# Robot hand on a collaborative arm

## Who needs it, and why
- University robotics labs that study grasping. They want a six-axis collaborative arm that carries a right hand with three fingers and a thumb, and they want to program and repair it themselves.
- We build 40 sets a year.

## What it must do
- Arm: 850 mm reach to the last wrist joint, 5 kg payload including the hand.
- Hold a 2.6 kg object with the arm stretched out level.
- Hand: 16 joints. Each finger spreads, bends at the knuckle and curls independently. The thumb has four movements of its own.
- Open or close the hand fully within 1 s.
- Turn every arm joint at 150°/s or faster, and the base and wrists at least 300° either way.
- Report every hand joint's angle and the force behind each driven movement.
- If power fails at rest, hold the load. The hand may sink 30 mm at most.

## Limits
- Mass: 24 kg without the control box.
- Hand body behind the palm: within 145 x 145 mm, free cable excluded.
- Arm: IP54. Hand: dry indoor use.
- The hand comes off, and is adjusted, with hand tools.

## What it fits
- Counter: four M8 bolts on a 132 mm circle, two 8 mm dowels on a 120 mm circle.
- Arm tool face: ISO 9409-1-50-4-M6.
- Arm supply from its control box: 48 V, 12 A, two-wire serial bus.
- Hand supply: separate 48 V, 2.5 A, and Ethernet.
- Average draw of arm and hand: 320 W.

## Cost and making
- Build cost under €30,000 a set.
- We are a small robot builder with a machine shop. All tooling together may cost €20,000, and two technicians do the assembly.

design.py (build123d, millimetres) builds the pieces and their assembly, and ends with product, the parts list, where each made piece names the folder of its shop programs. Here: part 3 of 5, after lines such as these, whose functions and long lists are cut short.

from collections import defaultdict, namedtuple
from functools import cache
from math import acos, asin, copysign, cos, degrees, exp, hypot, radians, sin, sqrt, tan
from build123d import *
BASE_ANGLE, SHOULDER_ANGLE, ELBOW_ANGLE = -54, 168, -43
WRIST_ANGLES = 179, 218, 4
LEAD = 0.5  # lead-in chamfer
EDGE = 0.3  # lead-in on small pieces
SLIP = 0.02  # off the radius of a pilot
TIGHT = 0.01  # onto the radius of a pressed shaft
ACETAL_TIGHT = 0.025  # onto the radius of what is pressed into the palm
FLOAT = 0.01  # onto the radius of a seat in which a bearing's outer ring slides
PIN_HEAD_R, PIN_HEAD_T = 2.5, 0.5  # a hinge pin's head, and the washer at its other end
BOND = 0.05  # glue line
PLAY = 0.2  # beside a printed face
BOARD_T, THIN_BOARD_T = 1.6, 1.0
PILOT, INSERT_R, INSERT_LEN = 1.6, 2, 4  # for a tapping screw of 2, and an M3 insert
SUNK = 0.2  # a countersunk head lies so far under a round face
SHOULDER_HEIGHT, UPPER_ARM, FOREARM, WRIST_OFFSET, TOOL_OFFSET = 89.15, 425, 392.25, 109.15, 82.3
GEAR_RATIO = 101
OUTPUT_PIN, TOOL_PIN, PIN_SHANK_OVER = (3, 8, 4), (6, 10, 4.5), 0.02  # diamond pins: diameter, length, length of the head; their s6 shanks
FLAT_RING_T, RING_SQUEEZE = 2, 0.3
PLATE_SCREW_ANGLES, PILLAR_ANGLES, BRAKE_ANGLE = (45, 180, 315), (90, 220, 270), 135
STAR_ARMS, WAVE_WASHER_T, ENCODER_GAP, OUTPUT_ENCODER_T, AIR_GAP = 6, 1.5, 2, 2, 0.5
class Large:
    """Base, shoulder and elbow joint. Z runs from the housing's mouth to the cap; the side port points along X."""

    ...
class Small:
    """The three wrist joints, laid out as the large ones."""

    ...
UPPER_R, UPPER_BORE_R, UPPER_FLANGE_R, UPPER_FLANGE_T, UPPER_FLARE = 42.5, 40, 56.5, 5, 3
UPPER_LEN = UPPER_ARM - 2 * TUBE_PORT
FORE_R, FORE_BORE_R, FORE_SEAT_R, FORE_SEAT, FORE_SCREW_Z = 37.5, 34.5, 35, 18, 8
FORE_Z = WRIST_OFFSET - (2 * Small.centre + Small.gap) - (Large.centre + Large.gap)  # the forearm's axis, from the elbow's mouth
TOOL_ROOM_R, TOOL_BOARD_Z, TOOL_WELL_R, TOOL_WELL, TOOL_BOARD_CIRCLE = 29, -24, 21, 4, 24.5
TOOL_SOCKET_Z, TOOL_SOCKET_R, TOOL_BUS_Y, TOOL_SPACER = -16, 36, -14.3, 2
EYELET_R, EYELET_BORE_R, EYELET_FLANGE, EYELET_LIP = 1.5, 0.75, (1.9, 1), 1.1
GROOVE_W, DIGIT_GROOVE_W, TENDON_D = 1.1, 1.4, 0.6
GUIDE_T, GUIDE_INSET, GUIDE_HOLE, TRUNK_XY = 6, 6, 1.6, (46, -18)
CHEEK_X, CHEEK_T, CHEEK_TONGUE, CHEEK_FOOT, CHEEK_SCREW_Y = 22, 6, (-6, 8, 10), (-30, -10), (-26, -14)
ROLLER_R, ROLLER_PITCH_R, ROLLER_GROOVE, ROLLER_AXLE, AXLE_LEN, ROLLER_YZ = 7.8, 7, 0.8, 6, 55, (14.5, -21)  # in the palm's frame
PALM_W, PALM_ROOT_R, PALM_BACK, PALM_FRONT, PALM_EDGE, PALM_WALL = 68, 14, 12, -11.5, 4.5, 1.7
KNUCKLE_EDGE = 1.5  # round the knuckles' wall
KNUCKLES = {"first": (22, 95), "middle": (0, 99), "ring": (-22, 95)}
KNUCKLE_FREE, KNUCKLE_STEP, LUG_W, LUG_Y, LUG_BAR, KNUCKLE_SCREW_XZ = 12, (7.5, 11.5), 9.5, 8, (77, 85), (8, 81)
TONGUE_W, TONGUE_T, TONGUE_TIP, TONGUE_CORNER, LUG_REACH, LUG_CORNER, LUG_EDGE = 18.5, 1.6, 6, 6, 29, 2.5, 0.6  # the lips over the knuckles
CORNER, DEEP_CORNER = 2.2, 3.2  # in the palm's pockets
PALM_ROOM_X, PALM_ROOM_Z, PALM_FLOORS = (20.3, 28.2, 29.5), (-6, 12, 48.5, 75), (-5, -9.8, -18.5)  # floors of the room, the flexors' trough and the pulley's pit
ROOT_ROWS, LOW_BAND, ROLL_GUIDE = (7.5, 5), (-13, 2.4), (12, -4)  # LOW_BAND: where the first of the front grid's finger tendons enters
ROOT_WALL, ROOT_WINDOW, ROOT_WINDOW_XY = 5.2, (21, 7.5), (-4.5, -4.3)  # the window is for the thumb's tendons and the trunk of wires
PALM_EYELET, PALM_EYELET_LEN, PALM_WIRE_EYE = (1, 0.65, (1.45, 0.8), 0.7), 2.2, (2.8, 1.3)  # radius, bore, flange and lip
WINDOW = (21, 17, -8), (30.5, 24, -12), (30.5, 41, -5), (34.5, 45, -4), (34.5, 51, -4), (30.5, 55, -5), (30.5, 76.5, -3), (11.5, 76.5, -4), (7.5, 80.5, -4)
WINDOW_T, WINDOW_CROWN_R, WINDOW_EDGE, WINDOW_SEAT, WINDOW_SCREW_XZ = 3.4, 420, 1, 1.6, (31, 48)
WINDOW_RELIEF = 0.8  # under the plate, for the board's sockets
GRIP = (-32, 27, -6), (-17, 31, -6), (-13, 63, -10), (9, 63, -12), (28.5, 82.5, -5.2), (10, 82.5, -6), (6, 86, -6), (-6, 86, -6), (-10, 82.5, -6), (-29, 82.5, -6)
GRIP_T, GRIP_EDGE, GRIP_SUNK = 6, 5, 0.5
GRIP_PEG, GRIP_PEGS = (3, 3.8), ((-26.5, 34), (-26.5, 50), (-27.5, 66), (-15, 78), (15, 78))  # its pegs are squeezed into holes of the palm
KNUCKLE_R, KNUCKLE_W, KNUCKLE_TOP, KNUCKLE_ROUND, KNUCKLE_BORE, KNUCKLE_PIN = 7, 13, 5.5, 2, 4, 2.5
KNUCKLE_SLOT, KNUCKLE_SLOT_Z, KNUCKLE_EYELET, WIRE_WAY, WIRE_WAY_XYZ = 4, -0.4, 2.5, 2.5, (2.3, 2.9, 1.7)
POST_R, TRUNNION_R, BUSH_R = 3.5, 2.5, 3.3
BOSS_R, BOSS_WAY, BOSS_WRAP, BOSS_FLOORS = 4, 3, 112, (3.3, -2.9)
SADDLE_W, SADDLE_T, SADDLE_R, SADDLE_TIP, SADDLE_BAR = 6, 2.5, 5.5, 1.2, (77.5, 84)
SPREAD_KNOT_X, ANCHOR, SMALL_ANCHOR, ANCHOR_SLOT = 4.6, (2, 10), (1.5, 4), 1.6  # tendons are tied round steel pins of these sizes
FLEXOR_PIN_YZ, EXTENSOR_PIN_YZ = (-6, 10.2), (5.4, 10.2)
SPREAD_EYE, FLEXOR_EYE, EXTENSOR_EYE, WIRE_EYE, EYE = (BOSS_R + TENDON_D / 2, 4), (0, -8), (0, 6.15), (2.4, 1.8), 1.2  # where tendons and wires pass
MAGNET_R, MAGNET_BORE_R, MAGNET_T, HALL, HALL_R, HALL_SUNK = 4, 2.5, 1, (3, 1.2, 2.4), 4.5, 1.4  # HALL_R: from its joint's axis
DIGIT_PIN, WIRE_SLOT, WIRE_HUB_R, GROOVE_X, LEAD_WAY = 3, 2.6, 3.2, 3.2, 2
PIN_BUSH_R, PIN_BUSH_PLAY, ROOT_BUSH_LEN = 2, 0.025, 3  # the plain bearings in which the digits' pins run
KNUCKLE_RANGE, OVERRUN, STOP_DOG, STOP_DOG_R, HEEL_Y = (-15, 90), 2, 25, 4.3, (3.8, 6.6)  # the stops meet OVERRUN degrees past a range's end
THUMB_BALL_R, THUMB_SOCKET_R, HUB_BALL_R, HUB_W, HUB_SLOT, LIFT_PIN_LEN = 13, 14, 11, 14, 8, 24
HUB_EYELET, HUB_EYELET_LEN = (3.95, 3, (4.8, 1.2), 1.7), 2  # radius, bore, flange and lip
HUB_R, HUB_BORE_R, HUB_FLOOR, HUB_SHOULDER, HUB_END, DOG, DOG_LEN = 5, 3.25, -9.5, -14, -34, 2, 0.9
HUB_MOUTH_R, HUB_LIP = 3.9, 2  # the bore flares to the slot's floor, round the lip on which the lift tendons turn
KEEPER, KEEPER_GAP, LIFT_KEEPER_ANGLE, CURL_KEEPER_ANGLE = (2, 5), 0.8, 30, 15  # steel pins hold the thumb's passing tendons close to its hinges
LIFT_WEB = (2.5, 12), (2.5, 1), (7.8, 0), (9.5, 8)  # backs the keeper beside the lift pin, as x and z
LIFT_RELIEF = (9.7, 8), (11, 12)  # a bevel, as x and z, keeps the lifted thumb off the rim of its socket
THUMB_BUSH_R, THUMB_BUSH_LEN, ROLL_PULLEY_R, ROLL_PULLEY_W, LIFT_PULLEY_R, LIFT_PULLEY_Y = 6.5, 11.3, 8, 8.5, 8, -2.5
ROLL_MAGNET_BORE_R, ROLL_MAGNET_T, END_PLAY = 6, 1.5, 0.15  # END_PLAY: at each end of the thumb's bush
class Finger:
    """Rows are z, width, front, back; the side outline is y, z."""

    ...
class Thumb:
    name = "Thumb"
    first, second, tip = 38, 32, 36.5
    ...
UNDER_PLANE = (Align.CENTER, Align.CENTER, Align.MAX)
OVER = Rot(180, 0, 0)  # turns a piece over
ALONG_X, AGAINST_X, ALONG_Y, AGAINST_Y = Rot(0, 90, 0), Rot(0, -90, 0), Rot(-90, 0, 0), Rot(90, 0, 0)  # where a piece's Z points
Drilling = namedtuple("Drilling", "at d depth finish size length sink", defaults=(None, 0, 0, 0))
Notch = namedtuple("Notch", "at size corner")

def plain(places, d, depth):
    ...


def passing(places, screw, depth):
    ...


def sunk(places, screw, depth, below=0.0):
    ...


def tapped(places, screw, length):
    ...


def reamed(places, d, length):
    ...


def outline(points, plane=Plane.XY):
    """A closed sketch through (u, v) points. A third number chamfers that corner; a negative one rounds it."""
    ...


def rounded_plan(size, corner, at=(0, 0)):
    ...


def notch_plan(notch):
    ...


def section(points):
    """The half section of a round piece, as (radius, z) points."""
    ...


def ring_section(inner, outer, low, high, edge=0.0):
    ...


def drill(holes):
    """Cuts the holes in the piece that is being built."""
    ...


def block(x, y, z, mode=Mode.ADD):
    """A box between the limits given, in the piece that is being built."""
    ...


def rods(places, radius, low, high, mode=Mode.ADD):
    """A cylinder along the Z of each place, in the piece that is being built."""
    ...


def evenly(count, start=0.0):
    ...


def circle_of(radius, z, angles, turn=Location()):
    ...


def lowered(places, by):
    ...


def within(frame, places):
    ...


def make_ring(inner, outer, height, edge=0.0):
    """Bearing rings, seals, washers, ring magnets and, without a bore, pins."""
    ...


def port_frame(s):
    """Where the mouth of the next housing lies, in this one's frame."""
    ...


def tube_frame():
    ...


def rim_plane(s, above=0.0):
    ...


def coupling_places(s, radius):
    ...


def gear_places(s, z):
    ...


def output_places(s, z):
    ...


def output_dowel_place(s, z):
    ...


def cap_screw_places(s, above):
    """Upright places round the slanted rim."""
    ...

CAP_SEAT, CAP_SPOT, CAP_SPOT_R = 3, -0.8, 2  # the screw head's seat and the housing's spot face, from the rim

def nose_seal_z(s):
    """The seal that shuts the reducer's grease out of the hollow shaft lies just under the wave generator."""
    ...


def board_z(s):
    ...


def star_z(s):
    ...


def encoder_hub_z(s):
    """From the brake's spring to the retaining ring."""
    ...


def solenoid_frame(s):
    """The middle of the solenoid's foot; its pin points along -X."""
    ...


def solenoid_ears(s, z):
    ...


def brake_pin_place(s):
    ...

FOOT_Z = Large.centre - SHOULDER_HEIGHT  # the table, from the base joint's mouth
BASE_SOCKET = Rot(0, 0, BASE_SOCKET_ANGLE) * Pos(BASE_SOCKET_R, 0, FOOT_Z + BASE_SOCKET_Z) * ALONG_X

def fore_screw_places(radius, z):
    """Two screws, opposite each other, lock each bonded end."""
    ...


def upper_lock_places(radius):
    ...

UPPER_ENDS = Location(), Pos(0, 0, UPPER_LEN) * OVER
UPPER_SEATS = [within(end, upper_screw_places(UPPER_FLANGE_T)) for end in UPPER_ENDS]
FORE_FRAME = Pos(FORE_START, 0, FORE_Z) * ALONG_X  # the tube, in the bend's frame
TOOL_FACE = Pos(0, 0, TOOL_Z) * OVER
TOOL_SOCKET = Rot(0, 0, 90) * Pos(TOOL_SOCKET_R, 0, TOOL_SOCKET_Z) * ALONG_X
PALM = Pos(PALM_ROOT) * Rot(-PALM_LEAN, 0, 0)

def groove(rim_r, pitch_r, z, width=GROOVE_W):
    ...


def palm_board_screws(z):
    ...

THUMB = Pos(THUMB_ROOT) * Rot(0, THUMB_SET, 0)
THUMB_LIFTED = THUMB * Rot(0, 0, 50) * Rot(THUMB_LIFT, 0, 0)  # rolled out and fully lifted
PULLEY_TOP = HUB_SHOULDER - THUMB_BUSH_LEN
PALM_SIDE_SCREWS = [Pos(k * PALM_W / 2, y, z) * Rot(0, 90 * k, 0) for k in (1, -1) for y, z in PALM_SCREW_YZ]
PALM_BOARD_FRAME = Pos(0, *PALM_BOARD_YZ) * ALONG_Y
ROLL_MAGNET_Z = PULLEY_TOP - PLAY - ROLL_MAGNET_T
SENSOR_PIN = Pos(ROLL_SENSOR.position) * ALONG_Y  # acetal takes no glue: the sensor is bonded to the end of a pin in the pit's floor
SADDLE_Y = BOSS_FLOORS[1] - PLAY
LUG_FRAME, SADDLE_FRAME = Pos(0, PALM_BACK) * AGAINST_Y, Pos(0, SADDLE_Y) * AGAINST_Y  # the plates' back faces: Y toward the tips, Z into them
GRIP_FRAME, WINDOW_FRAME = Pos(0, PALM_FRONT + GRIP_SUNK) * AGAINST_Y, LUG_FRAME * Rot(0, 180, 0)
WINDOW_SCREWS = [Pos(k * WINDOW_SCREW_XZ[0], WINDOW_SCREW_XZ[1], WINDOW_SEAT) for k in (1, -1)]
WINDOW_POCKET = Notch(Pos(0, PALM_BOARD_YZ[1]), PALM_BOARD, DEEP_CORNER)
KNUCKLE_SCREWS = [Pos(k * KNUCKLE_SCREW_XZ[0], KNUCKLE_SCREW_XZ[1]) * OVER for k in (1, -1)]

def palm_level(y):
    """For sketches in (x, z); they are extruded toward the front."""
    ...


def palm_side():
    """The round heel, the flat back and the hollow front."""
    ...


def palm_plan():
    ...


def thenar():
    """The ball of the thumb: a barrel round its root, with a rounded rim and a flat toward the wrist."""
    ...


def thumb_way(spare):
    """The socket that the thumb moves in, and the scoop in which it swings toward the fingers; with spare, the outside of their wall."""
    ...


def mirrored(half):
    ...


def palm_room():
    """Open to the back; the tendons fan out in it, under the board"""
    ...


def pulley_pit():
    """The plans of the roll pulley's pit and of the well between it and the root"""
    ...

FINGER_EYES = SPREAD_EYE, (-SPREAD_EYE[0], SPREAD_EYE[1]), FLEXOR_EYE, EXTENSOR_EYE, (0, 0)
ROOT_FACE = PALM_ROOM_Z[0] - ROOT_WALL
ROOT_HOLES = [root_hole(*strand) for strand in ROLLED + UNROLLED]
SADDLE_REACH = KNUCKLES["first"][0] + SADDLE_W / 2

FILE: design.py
def palm_holes():
    eyelet = 2 * (PALM_EYELET[0] - ACETAL_TIGHT)
    holes = plain([Pos(*xy, ROOT_FACE) * OVER for xy in ROOT_HOLES], eyelet, ROOT_WALL + CORNER) + plain([Pos(*ROLL_GUIDE, ROOT_FACE) * OVER], 2 * (EYELET_R - ACETAL_TIGHT), ROOT_WALL + LEAD)
    for x, z in KNUCKLES.values():
        face, wall = Pos(x, 0, z - KNUCKLE_FREE), z - KNUCKLE_FREE - PALM_ROOM_Z[3]
        holes += plain([face * Pos(eye) for eye in FINGER_EYES], eyelet, wall + LEAD) + plain([face * Pos(PALM_WIRE_EYE)], WIRE_WAY + 2 * PLAY, wall + LEAD)
    holes += sunk(PALM_SIDE_SCREWS, 3, PALM_W / 2 - CHEEK_X - CHEEK_T) + passing(lowered(within(LUG_FRAME, KNUCKLE_SCREWS), PALM_BACK - LUG_Y), 3, 16)
    holes += plain(within(PALM_BOARD_FRAME, palm_board_screws(0)), PILOT, 5.1) + plain(within(WINDOW_FRAME, lowered(WINDOW_SCREWS, WINDOW_SEAT)), PILOT, 5.1)
    holes += plain([GRIP_FRAME * Pos(at) for at in GRIP_PEGS], GRIP_PEG[0], GRIP_PEG[1] + PLAY) + plain([SENSOR_PIN], 3 - 2 * ACETAL_TIGHT, 8)
    return holes + reamed([THUMB * Pos(0, 0, HUB_SHOULDER - 1)], 2 * THUMB_BUSH_R, THUMB_BUSH_LEN - LEAD)


def cheek_slot(spare, z):
    front, back, _ = CHEEK_TONGUE
    return Pos(0, (front + back) / 2, z) * rounded_plan((CHEEK_T + 2 * (PLAY + spare), back - front + 4), 2.6 + spare)


@cache
def make_palm():
    end, (low, high), top = PALM_ROOM_Z[3], (KNUCKLES[finger][1] - KNUCKLE_FREE for finger in ("first", "middle")), KNUCKLES["middle"][1] + 2
    with BuildPart() as palm:
        extrude(palm_side(), PALM_W, both=True)
        extrude(palm_plan(), PALM_W, both=True, mode=Mode.INTERSECT)
        fillet([e for e in palm.edges() if abs(e.center().X) > PALM_W / 3 and e.center().Z < top - 3], PALM_EDGE)
        # Staggered knuckle walls; the ball of the thumb and its socket
        extrude(outline(mirrored([(KNUCKLE_STEP[0], high, -3), (KNUCKLE_STEP[1], low, -DEEP_CORNER), (PALM_W, low), (PALM_W, top)]), Plane.XZ), PALM_W, both=True, mode=Mode.SUBTRACT)
        fillet([e for e in palm.edges() if e.bounding_box().min.Z > low - 0.01 and e.bounding_box().size.Y < PALM_BACK - PALM_FRONT - 1], KNUCKLE_EDGE)
        add(thenar())
        add(thumb_way(0), mode=Mode.SUBTRACT)
        rods([THUMB_LIFTED], THUMB_BALL_R - LEAD, 0, PALM_W, Mode.SUBTRACT)
        rods([THUMB], THUMB_BUSH_R + 1.25, HUB_SHOULDER - 1, 0, Mode.SUBTRACT)
        # The room for tendons and board, and the pit of the thumb's roll pulley
        add(palm_room(), mode=Mode.SUBTRACT)
        for plan, floor in zip(pulley_pit(), PALM_FLOORS[:0:-1]):
            extrude(outline(plan, palm_level(PALM_BACK)), PALM_BACK - floor, dir=(0, -1, 0), mode=Mode.SUBTRACT)
        block((-PALM_ROOM_X[0] - DEEP_CORNER, PALM_ROOM_X[0] + DEEP_CORNER), (-PALM_W, PALM_W), (-PALM_W, ROOT_FACE), Mode.SUBTRACT)
        extrude(Pos(0, 0, ROOT_FACE) * rounded_plan(ROOT_WINDOW, CORNER, ROOT_WINDOW_XY), ROOT_WALL + CORNER, mode=Mode.SUBTRACT)
        # Slots for the wrist cheeks, with a lead-in
        for x in (CHEEK_X + CHEEK_T / 2, -CHEEK_X - CHEEK_T / 2):
            stages = (0, CHEEK_TONGUE[2]), (0, PALM_ROOM_Z[0] + 1), (0.7, PALM_ROOM_Z[0] - 1), (0.7, -PALM_ROOT_R - 1)
            loft([Pos(x, 0) * cheek_slot(*stage) for stage in stages], ruled=True, mode=Mode.SUBTRACT)
        # A rebate and a slot take the two plates that carry the fingers; grooves take their sensors' leads
        rebate = rounded_plan((2 * (LUG_REACH + PLAY), top), LUG_CORNER + PLAY, (0, LUG_BAR[0] + top / 2))
        extrude(LUG_FRAME * rebate, PALM_BACK - LUG_Y, mode=Mode.SUBTRACT)
        with BuildSketch(Plane.XY.offset(SADDLE_BAR[0])):
            with Locations((0, SADDLE_Y - (SADDLE_T + PLAY) / 2)):
                SlotCenterToCenter(2 * (SADDLE_REACH + PLAY), SADDLE_T + PLAY)
        extrude(amount=top, mode=Mode.SUBTRACT)
        for x, z in KNUCKLES.values():
            block((x - HALL[0] / 2 - PLAY, x + HALL[0] / 2 + PLAY), (PALM_BACK - HALL_SUNK, PALM_BACK), (end - 1, z), Mode.SUBTRACT)
        extrude(GRIP_FRAME * grip_plan(PLAY), GRIP_SUNK + LEAD, dir=(0, -1, 0), mode=Mode.SUBTRACT)
        drill(palm_holes())
    return palm.part


def grip_plan(spare=0.0):
    with BuildSketch() as plan:
        add(outline(GRIP))
        if spare:
            offset(amount=spare)
    return plan.sketch


@cache
def make_palm_pad():
    """The flesh of the hand: a ridge under the knuckles that runs on down the heel."""
    with BuildPart() as pad:
        extrude(grip_plan(), GRIP_T, dir=(0, 0, 1))
        fillet(pad.faces().sort_by(Axis.Z)[-1].edges(), GRIP_EDGE)
        with Locations(*GRIP_PEGS):
            Cylinder((GRIP_PEG[0] + EDGE) / 2, GRIP_PEG[1], align=UNDER_PLANE)
        chamfer(pad.edges().group_by(Axis.Z)[0], LEAD)
    return pad.part


def comb_plan(bar, reach, stem, head_r):
    """A bar along the knuckle wall, with a stem and a round head for each finger."""
    with BuildSketch() as comb:
        with Locations((0, sum(bar) / 2)):
            Rectangle(2 * reach, bar[1] - bar[0])
        for x, z in KNUCKLES.values():
            with Locations((x, z)):
                Rectangle(stem, z - bar[0], align=(Align.CENTER, Align.MAX))
                Circle(head_r)
        roots = [v for v in comb.vertices() if abs(v.Y - bar[1]) < 0.01 and abs(v.X) < reach - 0.01]
        necks = [v for v in comb.vertices() for x, z in KNUCKLES.values() if abs(hypot(v.X - x, v.Y - z) - head_r) < 0.01 and v.Y < z - 1]
        fillet(roots + necks, 2)
    return comb.sketch


def lug_plan():
    """Three broad tongues on one bar."""
    half, notch, (x, z), (_, middle_z) = TONGUE_W / 2, LUG_BAR[1] + 1, KNUCKLES["first"], KNUCKLES["middle"]
    gap = FLOAT - (x - TONGUE_W) / 2
    return outline(mirrored([(LUG_REACH, LUG_BAR[0], -LUG_CORNER), (LUG_REACH, z + TONGUE_TIP, -TONGUE_CORNER), (x - half, z + TONGUE_TIP, -TONGUE_CORNER),
                             (x - half, notch, gap), (half, notch, gap), (half, middle_z + TONGUE_TIP, -TONGUE_CORNER)]))


def saddle_plan():
    with BuildSketch() as plan:
        add(comb_plan(SADDLE_BAR, SADDLE_REACH, SADDLE_W, SADDLE_R))
        with Locations(*KNUCKLES.values()):
            Circle(BOSS_R + BOND, mode=Mode.SUBTRACT)
            with Locations((0, SADDLE_R - SADDLE_TIP)):
                Rectangle(3 * SADDLE_R, 2 * SADDLE_R, mode=Mode.SUBTRACT)
    return plan.sketch


LUG_T = PALM_BACK - LUG_Y
LUG_HOLES = reamed([Pos(*at, LUG_T) for at in KNUCKLES.values()], 2 * BUSH_R, LUG_T + 0.5) + sunk(KNUCKLE_SCREWS, 3, LUG_T, SUNK)
LUG_GROOVES = [Notch(Pos(x, (LUG_BAR[0] - 2 + z - MAGNET_R) / 2), (HALL[0] + 1, z - MAGNET_R - LUG_BAR[0] + 2), 1.3) for x, z in KNUCKLES.values()]
SADDLE_HOLES = tapped(KNUCKLE_SCREWS, 3, SADDLE_T + 1)


@cache
def make_lug_plate():
    """The back bearings of the three spread axes, each under a thin lip that covers its knuckle, with a groove for its sensor."""
    with BuildPart() as plate:
        extrude(comb_plan(LUG_BAR, LUG_REACH, LUG_W, LUG_W / 2), LUG_T)
        extrude(lug_plan(), LUG_T, dir=(0, 0, 1), mode=Mode.INTERSECT)
        extrude(lug_plan(), TONGUE_T, dir=(0, 0, 1))
        chamfer(plate.faces().sort_by(Axis.Z)[0].edges(), LUG_EDGE)
        for notch in LUG_GROOVES:
            extrude(notch_plan(notch), HALL_SUNK, mode=Mode.SUBTRACT)
        drill(LUG_HOLES)
    return plate.part


@cache
def make_saddle_plate():
    """Their front bearings, into which the tendons pull the knuckles; it is also the nut of the lug plate's screws"""
    with BuildPart() as plate:
        extrude(saddle_plan(), SADDLE_T)
        drill(SADDLE_HOLES)
    return plate.part


@cache
def make_palm_cover():
    """A thin, crowned plate over the sunk board. Its far edge steps with the knuckles."""
    with BuildPart() as cover:
        extrude(outline(mirrored(WINDOW)), WINDOW_T + 1, dir=(0, 0, 1))
        rods([Pos(0, 0, WINDOW_T - WINDOW_CROWN_R) * ALONG_Y], WINDOW_CROWN_R, 0, 2 * PALM_W, Mode.INTERSECT)
        fillet(cover.faces().sort_by(Axis.Z)[-1].edges(), WINDOW_EDGE)
        extrude(notch_plan(WINDOW_POCKET), WINDOW_RELIEF, mode=Mode.SUBTRACT)
        rods(WINDOW_SCREWS, CORNER, 0, WINDOW_T, Mode.SUBTRACT)
        drill(passing(WINDOW_SCREWS, 2, WINDOW_SEAT))
    return cover.part


# ================================================================ Hand: digits
def across(z, x=0.0):
    """A hinge pin's axis in a phalanx."""
    return Pos(x, 0, z) * ALONG_X


POST_TOP, TRUNNION_TOP = LUG_Y - 0.1, PALM_BACK + PLAY + MAGNET_T
KNUCKLE_HOLES = (plain([Pos(0, 0, -KNUCKLE_R) * OVER], KNUCKLE_BORE, KNUCKLE_R + KNUCKLE_SLOT_Z - KNUCKLE_EYELET - EDGE)
                 + plain([Pos(0, 0, KNUCKLE_SLOT_Z)], 2 * (EYELET_R + BOND), KNUCKLE_R) + plain([Pos(WIRE_WAY_XYZ)], WIRE_WAY - 0.1, KNUCKLE_R + 2)
                 + plain([Pos(*EXTENSOR_EYE, POST_R + 1)], DIGIT_GROOVE_W, 2 * (POST_R + 1))
                 + [Drilling(Pos(k * SPREAD_KNOT_X, SPREAD_EYE[1], KNUCKLE_R), d, depth) for k in (1, -1) for d, depth in ((1.8, 2.4), (EYE, 5))]
                 + reamed([across(0, KNUCKLE_W / 2)], KNUCKLE_PIN - 2 * TIGHT, KNUCKLE_W + 0.5))


def knuckle_side():
    """The extensor's drum, flat at the back and the front."""
    with BuildSketch(Plane.YZ) as side:
        Circle(KNUCKLE_R)
        Rectangle(2 * KNUCKLE_TOP, 3 * KNUCKLE_R, mode=Mode.INTERSECT)
        fillet(side.vertices(), KNUCKLE_ROUND)
    return side.sketch


def boss_plane(k):
    """The floor round the knuckle's boss on the back (1) or the front (-1); X points to the palm."""
    return Plane((0, BOSS_FLOORS[k < 0], 0), x_dir=(0, 0, -1), z_dir=(0, k, 0))


@cache
def make_knuckle():
    """The cross of a finger's two base axes. The curl tendons pass an eyelet at its centre, the wires a way of their own, and the extensor crosses the spread axis in its post."""
    with BuildPart() as knuckle:
        extrude(knuckle_side(), KNUCKLE_W / 2, both=True)
        rods([ALONG_Y], POST_R, 0, POST_TOP)
        add(ALONG_Y * make_ring(0, TRUNNION_R - SLIP, TRUNNION_TOP, EDGE))
        rods([across(0, KNUCKLE_W / 2)], MAGNET_R + BOND, -MAGNET_T, 0, Mode.SUBTRACT)
        for (x, y, z), width in (((0, 0, KNUCKLE_SLOT_Z), KNUCKLE_SLOT), (WIRE_WAY_XYZ, WIRE_WAY)):
            with BuildSketch(Plane.XY.offset(z)):
                SlotCenterPoint((x, -KNUCKLE_R / 2), (x, y), width)
            extrude(amount=2 * KNUCKLE_R, mode=Mode.SUBTRACT)
        # Two bosses on the spread axis: the back one is its tendons' pulley, the front one turns in the palm's saddle
        for k in (1, -1):
            with BuildSketch(boss_plane(k)):
                with BuildLine(mode=Mode.PRIVATE) as way_round:
                    CenterArc((0, 0), BOSS_R + BOSS_WAY / 2, -BOSS_WRAP, 2 * BOSS_WRAP)
                Rectangle(2 * KNUCKLE_R, 2 * KNUCKLE_W, align=(Align.MIN, Align.CENTER))
                Circle(BOSS_R + 1, mode=Mode.SUBTRACT)
                SlotArc(way_round.edge(), BOSS_WAY)
            extrude(amount=KNUCKLE_R, mode=Mode.SUBTRACT)
        drill(KNUCKLE_HOLES)
    return knuckle.part


SPREAD_BUSH_SECTION = [(TRUNNION_R, 0), (BUSH_R + 1.5 * TIGHT, 0), (BUSH_R + 1.5 * TIGHT, LUG_T, 0.2), (TRUNNION_R, LUG_T, 0.2)]


@cache
def make_spread_bush():
    """Pressed into the lug plate; the knuckle's trunnion turns in it."""
    with BuildPart() as bush:
        revolve(section(SPREAD_BUSH_SECTION), Axis.Z)
    return bush.part


def limb(rows, fullness):
    """A loft through rounded sections."""
    with BuildPart() as body:
        for z, width, front, back in rows:
            with BuildSketch(Plane.XY.offset(z)):
                with Locations((0, (front + back) / 2)):
                    RectangleRounded(width, back - front, fullness * min(width, back - front))
        loft()
    return body.part


def tendon_groove(z, x, pitch_r, rim_r, width=DIGIT_GROOVE_W):
    add(across(z, x - width / 2) * make_ring(pitch_r - TENDON_D / 2, rim_r, width), mode=Mode.SUBTRACT)


def passage(start, end, d):
    start, end = Vector(start), Vector(end)
    rods([Plane(start, z_dir=end - start).location], d / 2, 0, (end - start).length, Mode.SUBTRACT)

def sector(z, x, radii, angles, mode=Mode.ADD):
    """Part of a ring round the hinge at z; angles count from Z toward the front."""
    face = outline([(x[0], radii[0]), (x[1], radii[0]), (x[1], radii[1]), (x[0], radii[1])], Plane.XZ)
    revolve(Pos(0, 0, z) * Rot(angles[0], 0, 0) * face, Axis((0, 0, z), (1, 0, 0)), angles[1] - angles[0], mode=mode)


def sensor_place(face, into, leads_way):
    """A Hall sensor sunk in a face that lies against its joint's ring magnet, whose poles point past it at the middle of the range."""
    into, z_dir = Vector(into), Vector(0, 0, -leads_way)
    return Plane(Vector(face) + into * HALL_SUNK - z_dir * HALL_R, into.cross(z_dir), z_dir).location


def root_sensor(digit):
    if digit is Finger:
        return sensor_place((KNUCKLE_W / 2 + PLAY, 0, 0), (1, 0, 0), 1)
    return sensor_place((0, HUB_W / 2 + PLAY, 0), (0, 1, 0), 1)


def middle_sensor(digit):
    return sensor_place((-digit.tongue / 2, 0, digit.first), (1, 0, 0), -1)


def end_sensor(digit):
    return sensor_place((-digit.tongue / 2 - PLAY, 0, digit.second), (-1, 0, 0), -1)


def lead_way(digit, sensor):
    """From a sensor's pocket to the phalanx's hollow, or through the middle phalanx's bridge."""
    low, high = (digit.board_z + k * digit.board[0] / 2 for k in (-1, 1))
    onward = {root_sensor: [(3, -0.6, low + LEAD)] if digit is Finger else [(0, 8.3, HUB_BALL_R), (1.5, 4.5, low + 3)],
              middle_sensor: [(-3.2, 0, high - LEAD)],
              end_sensor: [(-0.5, 2.9, digit.second / 2 + 1), (0, 2.9, digit.middle_r)]}
    return [tuple((sensor(digit) * Pos(0, -0.4, -HALL[2])).position), *onward[sensor]]


def sensor_seat(digit, sensor):
    with Locations(sensor(digit)):
        block((-HALL[0] / 2 - PLAY, HALL[0] / 2 + PLAY), (-HALL_SUNK, 0), (-1.5 * HALL[2], HALL[2] / 2 + PLAY), Mode.SUBTRACT)
    spots = lead_way(digit, sensor)
    for start, end in zip(spots, spots[1:]):
        passage(start, end, LEAD_WAY)
    for corner in spots[1:-1]:
        with Locations(corner):
            Sphere(LEAD_WAY / 2 + 0.1, mode=Mode.SUBTRACT)


def tongue_anchor(digit, z, way_out):
    """The pin under the end joint's tendon groove, in the tongue round the hinge at z."""
    return across(z + way_out * (digit.end_drive_r - 1.4), digit.tongue / 2 - SMALL_ANCHOR[1] - (digit is Thumb))


def anchor_seat(digit, at):
    rods([at], SMALL_ANCHOR[0] / 2 + BOND, 0, digit.tongue / 2 - at.position.X, Mode.SUBTRACT)
    rods([across(at.position.Z, GROOVE_X)], SMALL_ANCHOR[0] / 2 + 1, -DIGIT_GROOVE_W / 2, DIGIT_GROOVE_W / 2, Mode.SUBTRACT)


def grip_room(pad, mode):
    block((-15, 15), (-15, pad[0]), pad[1:], mode)


@cache
def proximal_skin(digit):
    with BuildPart() as skin:
        add(limb(digit.rows, 0.45))
        with BuildSketch(Plane.YZ):
            Polygon(*digit.side, align=None)
            Circle(digit.side[0][0])
            with Locations((0, digit.first)):
                Circle(digit.middle_r)
        extrude(amount=digit.width, both=True, mode=Mode.INTERSECT)
        if digit is Thumb:
            Sphere(THUMB_BALL_R, rotation=(0, 0, 180))
    return skin.part


def board_hatch(digit, spare, x):
    """The opening in a phalanx's side that takes the board and its lid."""
    return Pos(x, 0, digit.board_z) * ALONG_X * rounded_plan([v + 2 * spare for v in digit.board], 1 + spare)


def lid_screw_place(digit):
    return across(digit.screw_z, digit.board_x + THIN_BOARD_T + 1.5)


def curl_mouth(digit, k):
    """Where a tendon of the middle joint leaves the phalanx's hollow, on the back (1) or the front (-1)."""
    return -GROOVE_X + 0.6, k * (digit.board[1] / 2 - 1.2), digit.board_z + 2


def lift_keeper():
    """Beside the lift pin, on the inside of the bend; it stands on the lift pulley and lies in the edge of a web."""
    return Rot(0, -LIFT_KEEPER_ANGLE, 0) * Pos((DIGIT_PIN + KEEPER[0]) / 2 + KEEPER_GAP, HUB_SLOT / 2 - PLAY - KEEPER[1]) * ALONG_Y


def curl_keepers():
    """Across the slot in the thumb's tongue, on the back and the front of the middle joint."""
    return [Pos(LEAD - ANCHOR[1] / 2, 0, Thumb.first) * Rot(-k * CURL_KEEPER_ANGLE, 0, 0) * Pos(0, k * (WIRE_HUB_R + KEEPER_GAP + ANCHOR[0] / 2)) * ALONG_X for k in (1, -1)]


@cache
def make_proximal(digit):
    """Forked at its root; its tongue carries the grooves of the middle joint's tendons."""
    z, rim, half = digit.first, digit.middle_r + EDGE, digit.tongue / 2
    hollow_y, (low, high) = digit.board[1] / 2 - 0.6, (digit.board_z + k * digit.board[0] / 2 for k in (-1, 1))
    with BuildPart() as phalanx:
        add(proximal_skin(digit))
        if digit is Finger:
            block((-KNUCKLE_W / 2 - PLAY, KNUCKLE_W / 2 + PLAY), (-15, 15), (-15, KNUCKLE_R + 1), Mode.SUBTRACT)
            # Flexor and extensor are tied round pins in the finger's middle plane; curl tendons and wires enter apart
            for y, pin_z in (FLEXOR_PIN_YZ, EXTENSOR_PIN_YZ):
                block((-ANCHOR_SLOT / 2, ANCHOR_SLOT / 2), (y - copysign(ANCHOR[0], y), 3 * y), (0, pin_z + ANCHOR[0]), Mode.SUBTRACT)
                rods([Pos(0, y, pin_z) * ALONG_X], ANCHOR[0] / 2 + BOND, -ANCHOR[1] / 2, digit.width, Mode.SUBTRACT)
            block((-2.2, 0.3), (-2.6, 2.6), (KNUCKLE_R, low + 1), Mode.SUBTRACT)
            rods([Pos(WIRE_EYE)], WIRE_WAY / 2 + PLAY, KNUCKLE_R, low + 1, Mode.SUBTRACT)
            grip_room(digit.first_pad, Mode.SUBTRACT)
        else:
            block((-15, 15), (-HUB_W / 2 - PLAY, HUB_W / 2 + PLAY), (-15, HUB_BALL_R - 3), Mode.SUBTRACT)
            rods([ALONG_Y], HUB_BALL_R + 0.4, -HUB_W / 2 - PLAY, HUB_W / 2 + PLAY, Mode.SUBTRACT)
            rods([ALONG_Y], PIN_HEAD_R + PLAY / 2, LIFT_PIN_LEN / 2 - PIN_HEAD_T, THUMB_BALL_R + 1, Mode.SUBTRACT)
            rods([Pos(0, 1.4)], 2.4, 0, low + 1, Mode.SUBTRACT)
            near, far = LIFT_PULLEY_Y - 1.3, LIFT_PULLEY_Y + 1.3
            revolve(ALONG_Y * section([(0, near), (LIFT_PULLEY_R, near), *groove(LIFT_PULLEY_R, LIFT_PULLEY_R - 0.5, LIFT_PULLEY_Y), (LIFT_PULLEY_R, far), (0, far)]), Axis.Y)
            block((-3, 3), (near, far), (0, HUB_BALL_R + 1))
            rods([Pos(k * 1.5, 0, LIFT_PULLEY_R + 0.5) * ALONG_Y for k in (1, -1)], EYE / 2, near, far, Mode.SUBTRACT)
            passage((0, -WIRE_HUB_R - EDGE, high - 1), (0, -WIRE_HUB_R - EDGE, z - WIRE_HUB_R), GUIDE_HOLE)
            extrude(outline([*LIFT_RELIEF, (THUMB_BALL_R, LIFT_RELIEF[0][1])], Plane.XZ), HUB_W / 2, both=True, mode=Mode.SUBTRACT)
            # The lift keeper's web, and the seats of all three keepers
            extrude(Pos(0, far) * outline(LIFT_WEB, Plane.XZ), KEEPER[1], dir=(0, 1, 0))
            rods([lift_keeper()], KEEPER[0] / 2 + BOND, 0, KEEPER[1], Mode.SUBTRACT)
            rods(curl_keepers(), ANCHOR[0] / 2 + BOND, 0, ANCHOR[1] / 2 + half, Mode.SUBTRACT)
        for k in (1, -1):
            rods([Pos(0, 0, z) * Rot(0, 90 * k, 0)], rim, half, digit.width, Mode.SUBTRACT)
            block((k * half, k * digit.width), (-15, 0), (z - rim, z + rim), Mode.SUBTRACT)
            block((k * half, k * digit.width), (0, 15), (z - 0.7 * rim, z + rim), Mode.SUBTRACT)
            passage(curl_mouth(digit, k), (-GROOVE_X, k * digit.drive_r, z - 1.5), EYE)
        tendon_groove(z, -GROOVE_X, digit.drive_r, rim + 0.1)
        tendon_groove(z, 0, WIRE_HUB_R + TENDON_D / 2, rim + 0.1, WIRE_SLOT)
        if digit is Finger:
            tendon_groove(z, GROOVE_X, digit.end_drive_r, rim + 0.1)
            anchor_seat(digit, tongue_anchor(digit, z, -1))
            # A heel on each fin of the tongue meets the middle phalanx's bridge when the finger is straight
            heel = Pos(0, 0, z) * Rot(-OVERRUN, 0, 0) * outline([(HEEL_Y[0], 1), (digit.middle_r - 0.1, 1), (HEEL_Y[1], rim, -LEAD), (HEEL_Y[0], rim)], Plane.YZ)
            for near, far in ((WIRE_SLOT / 2, GROOVE_X - DIGIT_GROOVE_W / 2), (GROOVE_X + DIGIT_GROOVE_W / 2, half)):
                for x in (near, -far):
                    extrude(Pos(x, 0) * heel, far - near, dir=(1, 0, 0))
        else:
            reach = digit.curl_range[1] + OVERRUN + STOP_DOG
            sector(z, (half / 2 - PLAY, half + PLAY), (digit.end_drive_r, rim), (-reach, reach), Mode.SUBTRACT)
        for sensor in (root_sensor, middle_sensor):
            sensor_seat(digit, sensor)
        block((-WIRE_SLOT / 2, WIRE_SLOT / 2), (2, hollow_y), (high - 1, z - WIRE_HUB_R), Mode.SUBTRACT)
        block((-4.5, digit.board_x), (-hollow_y, hollow_y), (low, high), Mode.SUBTRACT)
        extrude(board_hatch(digit, PLAY, digit.board_x), digit.width, mode=Mode.SUBTRACT)
        rods([across(digit.screw_z)], 2, -5, digit.board_x)
        drill(proximal_holes(digit) + plain([across(digit.screw_z, digit.board_x)], PILOT, 6.5))
    return phalanx.part


def bush_seat(at, depth):
    return reamed([at], 2 * (PIN_BUSH_R + BOND), depth)


def make_pin_bush(pin, length):
    return make_ring(pin / 2 + PIN_BUSH_PLAY, PIN_BUSH_R, length)


def proximal_holes(digit):
    if digit is Finger:
        root = bush_seat(across(0, 10.5), 21)
    else:
        root = reamed([Pos(0, THUMB_BALL_R + 0.2) * ALONG_Y], DIGIT_PIN, 2 * THUMB_BALL_R + 0.4)
    return root + bush_seat(across(digit.first, digit.tongue / 2), digit.tongue + 0.5)


@cache
def make_digit_lid(digit):
    with BuildPart() as lid:
        add(proximal_skin(digit))
        extrude(board_hatch(digit, 0, digit.board_x + THIN_BOARD_T), digit.width, mode=Mode.INTERSECT)
        rods([lid_screw_place(digit)], 2.2, 0, 5, Mode.SUBTRACT)
        drill(passing([lid_screw_place(digit)], 2, 2))
    return lid.part


def curl_anchor(digit):
    """Both tendons of the middle joint are tied round this pin, on the phalanx's axis, so that they stay on their pulley."""
    return across(digit.middle_r + EDGE + ANCHOR[0], -GROOVE_X - ANCHOR[1] / 2 - LEAD)


def middle_holes(digit):
    return reamed([across(z, digit.width / 2) for z in (0, digit.second)], DIGIT_PIN, digit.width + 0.5)


def stop_dog_x(digit, play=0.0):
    return -digit.tongue / 2 + 2 * MAGNET_T + PLAY - play, min(digit.window_x, GROOVE_X - 2) + play


@cache
def middle_skin(digit):
    return limb(digit.middle_rows, 0.33)


@cache
def make_middle(digit):
    """Two pairs of round cheeks and a padded bridge, whose dogs run in recesses of the tongues and stop the joints."""
    half, slot, anchor = digit.width / 2, digit.tongue / 2 + PLAY, curl_anchor(digit)
    with BuildPart() as phalanx:
        add(middle_skin(digit))
        if digit is Finger:
            grip_room(digit.second_pad, Mode.SUBTRACT)
        for z, radius in ((0, digit.middle_r), (digit.second, digit.end_r)):
            revolve(across(z) * section(ring_section(0, radius, -half, half, -1.8)), across(z).z_axis)
            rods([across(z), across(z) * OVER], PIN_HEAD_R + PLAY / 2, half - PIN_HEAD_T, half, Mode.SUBTRACT)
        block((-slot, slot), (-15, 15), (-15, digit.middle_r + EDGE), Mode.SUBTRACT)
        block((-slot, slot), (-15, 15), (digit.second - digit.end_r - EDGE, digit.second + 15), Mode.SUBTRACT)
        block((digit.window_x, slot - 0.6), (-digit.window, digit.window), (0, digit.second), Mode.SUBTRACT)
        sector(digit.second, stop_dog_x(digit), (STOP_DOG_R, digit.end_r + 1.5), (180 - STOP_DOG, 180 + STOP_DOG))
        if digit is Thumb:
            sector(0, (digit.tongue / 4, slot), (digit.end_drive_r + EDGE, digit.middle_r + 1.5), (-STOP_DOG, STOP_DOG))
        block((-GROOVE_X - ANCHOR_SLOT / 2, -GROOVE_X + ANCHOR_SLOT / 2), (-digit.window, digit.window), (0, anchor.position.Z + ANCHOR[0]), Mode.SUBTRACT)
        rods([anchor], ANCHOR[0] / 2 + BOND, -half, ANCHOR[1], Mode.SUBTRACT)
        rods([across(0, -slot)], MAGNET_R + BOND, -MAGNET_T, 0, Mode.SUBTRACT)
        sensor_seat(digit, end_sensor)
        drill(middle_holes(digit))
    return phalanx.part


def grip_pad(skin, pad):
    with BuildPart() as rubber:
        add(skin)
        grip_room(pad, Mode.INTERSECT)
    return rubber.part


@cache
def make_proximal_pad():
    return grip_pad(proximal_skin(Finger), Finger.first_pad)


@cache
def make_middle_pad():
    return grip_pad(middle_skin(Finger), Finger.second_pad)


TIP_ROWS = (0, 0.94), (0.2, 1), (0.42, 0.97), (0.62, 0.88), (0.78, 0.75), (0.89, 0.58), (0.96, 0.38), (1, 0.12)  # share of the length, and of the girth
PAD_Y, PAD_START = -0.5, 3


@cache
def tip_skin(digit):
    start = digit.end_r + 0.5
    with BuildPart() as skin:
        for share, girth in TIP_ROWS:
            with BuildSketch(Plane.XY.offset(start + share * (digit.tip - start))):
                Ellipse(girth * digit.tip_size[0] / 2, girth * digit.tip_size[1] / 2)
        loft()
    return skin.part


def pad_room(digit, mode):
    block((-15, 15), (-15, PAD_Y), (digit.end_r + PAD_START, digit.tip + 1), mode)


def distal_holes(digit):
    return bush_seat(across(0, digit.tongue / 2), digit.tongue + 0.5)


@cache
def make_distal(digit):
    """A grooved tongue and the hard back of the tip, with a shallow nail."""
    half = digit.tongue / 2
    with BuildPart() as phalanx:
        add(tip_skin(digit))
        pad_room(digit, Mode.SUBTRACT)
        rods([across(0)], digit.end_r, -half, half)
        block((-half, half), (-0.6 * digit.end_r, 0.6 * digit.end_r), (0, digit.end_r + 1))
        tendon_groove(0, GROOVE_X, digit.end_drive_r, digit.end_r + 0.2)
        rods([across(0, -half)], MAGNET_R + BOND, 0, MAGNET_T, Mode.SUBTRACT)
        anchor_seat(digit, tongue_anchor(digit, 0, 1))
        least, most = digit.end_range
        sector(0, stop_dog_x(digit, PLAY), (STOP_DOG_R - EDGE, digit.end_r + PLAY), (180 - most - OVERRUN - STOP_DOG, 180 - least + OVERRUN + STOP_DOG), Mode.SUBTRACT)
        rods([Pos(0, 0.3 * digit.tip_size[1], digit.tip - 6.5) * Rot(-72, 0, 0)], 3.4, 0, 5, Mode.SUBTRACT)
        drill(distal_holes(digit))
    return phalanx.part


@cache
def make_pad(digit):
    with BuildPart() as pad:
        add(tip_skin(digit))
        pad_room(digit, Mode.INTERSECT)
    return pad.part


@cache
def make_hall_sensor():
    """Bonded by its face at y = 0; its leads leave toward -Z"""
    with BuildPart() as sensor:
        Box(*HALL, align=(Align.CENTER, Align.MAX, Align.CENTER))
        chamfer(sensor.edges().filter_by(Axis.Z).group_by(Axis.Y)[0], 0.4)
    return sensor.part


def hub_section():
    neck, mouth, seat_r, seat_z = HUB_W / 2 - PLAY, HUB_MOUTH_R, HUB_EYELET[0] + BOND, HUB_END + HUB_EYELET_LEN + PLAY
    with BuildSketch(Plane.XZ) as half:
        with BuildLine():
            ball = ThreePointArc((neck, -sqrt(HUB_BALL_R ** 2 - neck ** 2)), (HUB_BALL_R, 0), (mouth, sqrt(HUB_BALL_R ** 2 - mouth ** 2)))
            lip = RadiusArc((mouth, HUB_FLOOR), (HUB_BORE_R, HUB_FLOOR - sqrt(HUB_LIP ** 2 - (HUB_BORE_R + HUB_LIP - mouth) ** 2)), -HUB_LIP)
            Line(ball @ 1, lip @ 0)
            Polyline(lip @ 1, (HUB_BORE_R, seat_z), (seat_r, seat_z), (seat_r, HUB_END), (HUB_R - SLIP - EDGE, HUB_END), (HUB_R - SLIP, HUB_END + EDGE),
                     (HUB_R - SLIP, HUB_SHOULDER), (neck, HUB_SHOULDER), ball @ 0)
        make_face()
    return half.sketch


PULLEY_SCREW_Z = ROLL_MAGNET_Z - 2.4
HUB_HOLES = bush_seat(across(0, HUB_W / 2), HUB_W + 0.5) + plain([Pos(0, HUB_R, PULLEY_SCREW_Z) * ALONG_Y], DOG + BOND, HUB_R - HUB_BORE_R + LEAD)


@cache
def make_thumb_hub():
    """A hollow shaft for the roll; its slotted ball carries the lift pin."""
    with BuildPart() as hub:
        revolve(Rot(0, 0, 90) * hub_section(), Axis.Z)
        block((-HUB_W / 2, HUB_W / 2), (-15, 15), (HUB_END, 15), Mode.INTERSECT)
        block((-HUB_SLOT / 2, HUB_SLOT / 2), (-15, 15), (HUB_FLOOR, 15), Mode.SUBTRACT)
        rods([across(0, HUB_W / 2)], MAGNET_R + BOND, -MAGNET_T, 0, Mode.SUBTRACT)
        drill(HUB_HOLES)
    return hub.part


THUMB_BUSH_SECTION = [(HUB_R, PULLEY_TOP), (THUMB_BUSH_R + 1.5 * ACETAL_TIGHT, PULLEY_TOP, EDGE), (THUMB_BUSH_R + 1.5 * ACETAL_TIGHT, HUB_SHOULDER - 1), (THUMB_BUSH_R + 1, HUB_SHOULDER - 1),
                      (THUMB_BUSH_R + 1, HUB_SHOULDER - END_PLAY), (HUB_R, HUB_SHOULDER - END_PLAY, EDGE)]


@cache
def make_thumb_bush():
    with BuildPart() as bush:
        revolve(section(THUMB_BUSH_SECTION), Axis.Z)
    return bush.part


ROLL_GROOVE_Z, ROLL_PITCH_R = PULLEY_TOP - ROLL_PULLEY_W + 1.4, ROLL_PULLEY_R - 0.5
ROLL_PULLEY_SECTION = [(HUB_R, PULLEY_TOP - ROLL_PULLEY_W), (ROLL_PULLEY_R, PULLEY_TOP - ROLL_PULLEY_W), *groove(ROLL_PULLEY_R, ROLL_PITCH_R, ROLL_GROOVE_Z),
                       (ROLL_PULLEY_R, ROLL_MAGNET_Z), (ROLL_MAGNET_BORE_R - BOND, ROLL_MAGNET_Z), (ROLL_MAGNET_BORE_R - BOND, PULLEY_TOP - END_PLAY), (HUB_R, PULLEY_TOP - END_PLAY, EDGE)]
ROLL_PULLEY_HOLES = (tapped([Pos(0, ROLL_PULLEY_R, PULLEY_SCREW_Z) * ALONG_Y], 3, 4.5)
                     + plain([Pos(1 - ROLL_PULLEY_R, 0, PULLEY_TOP - ROLL_PULLEY_W) * OVER], 1, 1.3))


@cache
def make_roll_pulley():
    """Turns the thumb hub by the dog of its screw, and keeps it in its bush"""
    with BuildPart() as pulley:
        revolve(section(ROLL_PULLEY_SECTION), Axis.Z)
        drill(ROLL_PULLEY_HOLES)
    return pulley.part


# ================================================================ Putting it together
# Each copy is entered once, with its place, its body and its step of assembly.
PLACES, BODIES = defaultdict(list), defaultdict(list)
ORDER, JOINS, JOINTS, COUPLES, DRIVES, TENDONS, HARNESSES = [], [], [], [], [], [], []
SCREW_KINDS = {"Cap screw": "ISO4762", "Button screw": "ISO7380", "Sunk screw": "ISO10642", "Dog screw": "ISO4028", "Tapping screw": "TAPPING"}  # all screws in metal go in with thread locker
UP, DOWN = (0, 0, 1), (0, 0, -1)


def point(frame, *xyz):
    return [round(v, 3) for v in (frame * Pos(*xyz)).position]


def way(frame, *xyz):
    return [round(v, 6) for v in ((frame * Pos(*xyz)).position - frame.position).normalized()]


def enter(piece, body, at):
    PLACES[piece].append(at)
    BODIES[body].append(f"{piece}-{len(PLACES[piece])}")
    return BODIES[body][-1]


def put(steps, copies, frame, side, travel):
    steps.append({"put": copies, "from": way(frame, *side), "travel": travel})


def fit(steps, piece, body, at, side=UP, travel=130, **joins):
    """Fits one copy from a side of its own frame; press="Housing-1" joins it to another."""
    name = enter(piece, body, at)
    put(steps, [name], at, side, travel)
    JOINS.extend([name, other, how] for how, other in joins.items())
    return name


def fit_bearing(steps, piece, turning, fixed, at, side, travel, **joins):
    """Both rings at one step; joins are the inner ring's."""
    rings = [enter(f"{piece} inner ring", turning, at), enter(f"{piece} outer ring", fixed, at)]
    put(steps, rings, at, side, travel)
    JOINS.extend([rings[0], other, how] for how, other in joins.items())


def screw_in(steps, kind, d, length, body, places, travel=None):
    """Screws that point the same way go in at one step."""
    by_way = defaultdict(list)
    for at in places:
        by_way[tuple(way(at, *UP))].append(enter(f"{kind} screw {'M' * (kind != 'Tapping')}{d:g}x{length}", body, at))
    steps.extend({"put": names, "from": side, "travel": travel or length + 15} for side, names in by_way.items())
    return BODIES[body][-1]


def screw_from_side(steps, d, length, body, places, middle):
    """Countersunk screws under an overhang: each is brought in sideways, toward the middle of its circle."""
    for at in places:
        lift, aside = at.z_axis.direction * (length + 2), (at.position - middle.position).normalized() * 80
        steps.append({"put": [enter(f"Sunk screw M{d:g}x{length}", body, at)], "path": [tuple(lift), tuple(aside)]})


def built_aside(steps, name, own_steps, frame, side, travel):
    steps.append({"group": name, "steps": own_steps})
    put(steps, ["@" + name], frame, side, travel)


def hinge(name, on, moves, frame, axis, limits=None, pose=0, **words):
    JOINTS.append({"name": name, "type": "hinge", "on": on, "moves": moves, "at": point(frame, 0, 0, 0), "axis": way(frame, *axis),
                   **({"range": [limit - pose for limit in limits]} if limits else {}), **words})


# ---------------------------------------------------------------- Frames of the arm
BASE = Pos(0, 0, -FOOT_Z) * Rot(0, 0, BASE_ANGLE)
FOOT = Pos(0, 0, -FOOT_Z)
SHOULDER = BASE * port_frame(Large) * Rot(0, 0, SHOULDER_ANGLE)
UPPER_TUBE = SHOULDER * tube_frame()
ELBOW = SHOULDER * Pos(UPPER_ARM, 0, 0) * Rot(0, 0, 180)
BEND = ELBOW * Rot(0, 0, ELBOW_ANGLE)
FORE_TUBE = BEND * FORE_FRAME
WRIST_1 = BEND * Pos(FOREARM, 0, FORE_Z + Small.centre) * Rot(0, 180, 0)
WRIST_2 = WRIST_1 * Rot(0, 0, WRIST_ANGLES[0]) * port_frame(Small).inverse()
WRIST_3 = WRIST_2 * Rot(0, 0, WRIST_ANGLES[1]) * port_frame(Small).inverse()
TOOL = WRIST_3 * Rot(0, 0, WRIST_ANGLES[2])
HAND = TOOL * TOOL_FACE

# at, body: the housing's; out, out_body: the output flange's; pose: from the middle of the joint's two turns
ArmJoint = namedtuple("ArmJoint", "name size housing at body out out_body pose")
LINKS = "foot", "shoulder", "upper arm", "forearm", "wrist 1", "wrist 2", "hand"
ARM = [ArmJoint("base", Large, "Base housing", BASE, "shoulder", FOOT, "foot", BASE_ANGLE),
       ArmJoint("shoulder", Large, "Arm housing", SHOULDER, "upper arm", BASE * port_frame(Large), "shoulder", SHOULDER_ANGLE - 270),
       ArmJoint("elbow", Large, "Arm housing", ELBOW, "upper arm", BEND, "forearm", ELBOW_ANGLE + 180),
       ArmJoint("wrist 1", Small, "Wrist housing", WRIST_1, "forearm", WRIST_2 * port_frame(Small), "wrist 1", 90 - WRIST_ANGLES[0]),
       ArmJoint("wrist 2", Small, "Wrist housing", WRIST_2, "wrist 1", WRIST_3 * port_frame(Small), "wrist 2", 180 - WRIST_ANGLES[1]),
       ArmJoint("wrist 3", Small, "Wrist housing", WRIST_3, "wrist 2", TOOL, "hand", -WRIST_ANGLES[2])]
Electrics = namedtuple("Electrics", "board stator solenoid")


def build_joint(joint):
    """Motor, brake, reducer, encoders and board go into the housing on the bench; gives the steps and the electric parts."""
    name, s, kind, at, body, out, out_body, pose = joint
    steps, size, rotor = [], s.name, f"{name} rotor"
    level = lambda z: at * Pos(0, 0, z)
    case = fit(steps, kind, body, at)
    fit(steps, f"{size} shaft seal", body, level(s.gear_z + LEAD), DOWN, press=case)
    stator = fit(steps, f"{size} stator", body, at, glue=case)
    # Both bearings are pressed onto the shaft by their inner rings; the rotor then slides into the housing
    bench = []
    shaft = fit(bench, f"{size} rotor shaft", rotor, at)
    fit_bearing(bench, f"{size} bearing", rotor, body, level(s.wall_z - s.bearing_w), DOWN, 60, press=shaft)
    magnets = fit(bench, f"{size} rotor", rotor, level(s.stack_z[0]), glue=shaft)
    fit_bearing(bench, f"{size} bearing", rotor, body, level(s.rear_z), UP, 40, press=shaft)
    built_aside(steps, rotor, bench, at, UP, 130)
    fit(steps, f"{size} wave washer", body, level(s.rear_z + s.bearing_w))
    fit(steps, f"{size} end plate", body, at)
    screw_in(steps, "Cap", s.cap_screw, s.plate_len, body, within(at, circle_of(s.plate_circle, s.plate_z, PLATE_SCREW_ANGLES)), 50)
    # Brake
    fit(steps, f"{size} brake collar", rotor, at)
    star = fit(steps, f"{size} brake star", f"{name} brake star", level(star_z(s)))
    spring = fit(steps, f"{size} brake spring", rotor, level(star_z(s) + s.star_t))
    fit(steps, f"{size} rotor encoder", rotor, level(encoder_hub_z(s)[0]), glue=shaft)
    steps.append({"put": [enter(f"{size} retaining ring", rotor, level(encoder_hub_z(s)[1]))], "in_place": "wound"})
    brake = at * solenoid_frame(s)
    solenoid = enter(f"{size} brake solenoid", body, brake)
    put(steps, [solenoid, enter(f"{size} brake pin", body, brake * brake_pin_place(s))], at, UP, 50)
    screw_in(steps, "Cap", 2, 5, body, within(brake, solenoid_ears(s, 1)), 50)
    put(steps, [enter(f"{size} pillar", body, at * p) for p in circle_of(s.pillar_circle, s.plate_z, PILLAR_ANGLES)], at, UP, 50)
    # Reducer and output
    cam, hat = enter(f"{size} wave generator", rotor, at), enter(f"{size} flexspline", body, at)
    spline = enter(f"{size} circular spline", out_body, out)
    put(steps, [cam, hat, spline, enter(f"{size} output bearing", body, at)], at, DOWN, 60)
    screw_in(steps, "Cap", s.screw, s.gear_len, body, within(at, gear_places(s, s.race_z)))
    # Seal, pin and wire tube are pressed into the flange while it lies on the bench
    bench = []
    flange = fit(bench, f"{size} output flange", out_body, out)
    fit(bench, f"{size} nose seal", out_body, out * Pos(0, 0, nose_seal_z(s)), travel=20, press=flange)
    fit(bench, "Diamond pin 3x8", out_body, out * output_dowel_place(s, s.output_z + OUTPUT_PIN[2] - LEAD)[0], DOWN, 20, press=flange)
    tube = fit(bench, f"{size} wire tube", out_body, out, DOWN, press=flange)
    built_aside(steps, f"{name} output", bench, out, DOWN, 130)
    screw_in(steps, "Cap", s.screw, s.output_len, out_body, within(out, output_places(s, s.web_z)))
    fit(steps, f"{size} output encoder", out_body, out * Pos(0, 0, board_z(s) - ENCODER_GAP - OUTPUT_ENCODER_T), glue=tube)
    board = fit(steps, f"{'Elbow' if name == 'elbow' else size} driver board", body, level(board_z(s)))
    screw_in(steps, "Button", s.cap_screw, 6, body, within(at, circle_of(s.pillar_circle, board_z(s) + BOARD_T, PILLAR_ANGLES)))
    JOINS.append([cam, shaft, "press"])
    link = ARM.index(joint)
    hinge(name, LINKS[link], LINKS[link + 1], at, UP if s is Large else DOWN, (-360, 360), pose)
    hinge(rotor, body, rotor, at, UP if name == "elbow" else DOWN)
    hinge(f"{name} brake slip", rotor, f"{name} brake star", at, UP, holds_by=[spring, star])
    COUPLES.append({"follows": rotor, "drive": name, "ratio": GEAR_RATIO, "between": [cam, spline], "unit": True})
    DRIVES.append({"joint": name, "by": [stator, magnets], "rated": s.rated, "peak": s.peak, "speed": 180, "brake": True})
    return steps, Electrics(board, stator, solenoid)


def couple(s, frame, body, black_first=True):
    """The ring of screws through a collar, and the flat ring and band that are stretched over them."""
    screw_in(ORDER, "Sunk", s.screw, s.coupling_len, body, within(frame, coupling_places(s, s.collar_r - SUNK)))
    ring_z, band_z = (-FLAT_RING_T, -s.gap) if black_first else (-s.gap, FLAT_RING_T - RING_SQUEEZE - s.gap)
    for piece, z in ((f"{s.name} flat ring", ring_z), (f"{s.name} band", band_z)):
        ORDER.append({"put": [enter(piece, body, frame * Pos(0, 0, z))], "in_place": "opened"})  # closed rings, parked on the neck and slid into place


def build_upper_arm():
    steps, (near, far) = [], within(UPPER_TUBE, UPPER_ENDS)
    flange = fit(steps, "Upper flange", "upper arm", near)
    tube = fit(steps, "Upper tube", "upper arm", UPPER_TUBE, glue=flange)
    fit(steps, "Upper flange", "upper arm", far, DOWN, glue=tube)
    screw_in(steps, "Sunk", 3, 8, "upper arm", [end * at for end in (near, far) for at in upper_lock_places(UPPER_R - SUNK / 2)])
    return steps


def build_forearm():
    steps, fitting = [], WRIST_1 * port_frame(Small)
    bend = fit(steps, "Elbow bend", "forearm", BEND)
    fit(steps, "Tube ring", "forearm", FORE_TUBE * Pos(0, 0, -FLAT_RING_T))
    tube = fit(steps, "Forearm tube", "forearm", FORE_TUBE, glue=bend)
    fit(steps, "Tube fitting", "forearm", fitting, DOWN, glue=tube)
    for frame in (FORE_TUBE, fitting):
        screw_in(steps, "Sunk", 3, 8, "forearm", within(frame, fore_screw_places(FORE_R - SUNK, FORE_SCREW_Z)))
    return steps


def build_tool_flange():
    steps = []
    flange = fit(steps, "Tool flange", "hand", TOOL)
    for at in within(TOOL, circle_of(TOOL_BOARD_CIRCLE, TOOL_BOARD_Z, evenly(2))):
        fit(steps, "Board spacer", "hand", at, travel=40, glue=flange)
    fit(steps, "Tool board", "hand", TOOL * Pos(0, 0, TOOL_BOARD_Z + TOOL_SPACER))
    screw_in(steps, "Button", 2.5, 8, "hand", within(TOOL, circle_of(TOOL_BOARD_CIRCLE, TOOL_BOARD_Z + TOOL_SPACER + BOARD_T, evenly(2))), 40)
    fit(steps, "Tool socket", "hand", TOOL * TOOL_SOCKET)
    return steps


def build_arm():
    """From the foot outward; the caps go on once the wires are plugged."""
    fit(ORDER, "Foot", "foot", FOOT)
    fit(ORDER, "Base socket", "foot", FOOT * BASE_SOCKET)
    electrics = {}
    for joint in ARM:
        steps, electrics[joint.name] = build_joint(joint)
        on_its_output = joint.name in ("base", "shoulder")
        built_aside(ORDER, f"{joint.name} joint", steps, joint.at, UP if on_its_output else (-1, 0, 0), 30)
        if on_its_output:
            couple(Large, joint.out, joint.out_body)
        elif joint.size is Small:
            couple(Small, joint.at * port_frame(Small), joint.body, black_first=joint.name != "wrist 1")
        if joint.name == "shoulder":
            built_aside(ORDER, "upper link", build_upper_arm(), UPPER_TUBE, UP, 30)
            screw_from_side(ORDER, Large.screw, 12, "upper arm", within(UPPER_TUBE, UPPER_SEATS[0]), UPPER_TUBE * Pos(0, 0, UPPER_FLANGE_T))
        if joint.name == "elbow":
            screw_from_side(ORDER, Large.screw, 12, "upper arm", within(UPPER_TUBE, UPPER_SEATS[1]), UPPER_TUBE * Pos(0, 0, UPPER_LEN - UPPER_FLANGE_T))
            built_aside(ORDER, "forearm link", build_forearm(), BEND, DOWN, 30)
            couple(Large, BEND, "forearm")
    built_aside(ORDER, "tool end", build_tool_flange(), TOOL, DOWN, 30)
    couple(Small, TOOL, "hand")
    for _, s, _, at, body, *_ in ARM:
        fit(ORDER, f"{s.name} gasket", body, at * rim_plane(s).location, travel=45)
        fit(ORDER, f"{s.name} cap", body, at, travel=40)
        screw_in(ORDER, "Button", s.cap_screw, s.cap_screw_len, body, within(at, cap_screw_places(s, CAP_SEAT)), 50)
    return electrics


# ---------------------------------------------------------------- Hand
Module = namedtuple("Module", "side at cell_at motor shaft bridge board cell")
MOTOR_RATED, MOTOR_PEAK, MOTOR_SPEED = 0.4, 0.6, 370  # N m and degrees a second at the spool
TENDON_FRICTION, ROLLER_YIELD = 0.1, 0.93  # where a tendon slides; the share of its pull that a roller passes on
PALM_AT = HAND * PALM
AXLE_AT = PALM_AT * Pos(0, *ROLLER_YZ)
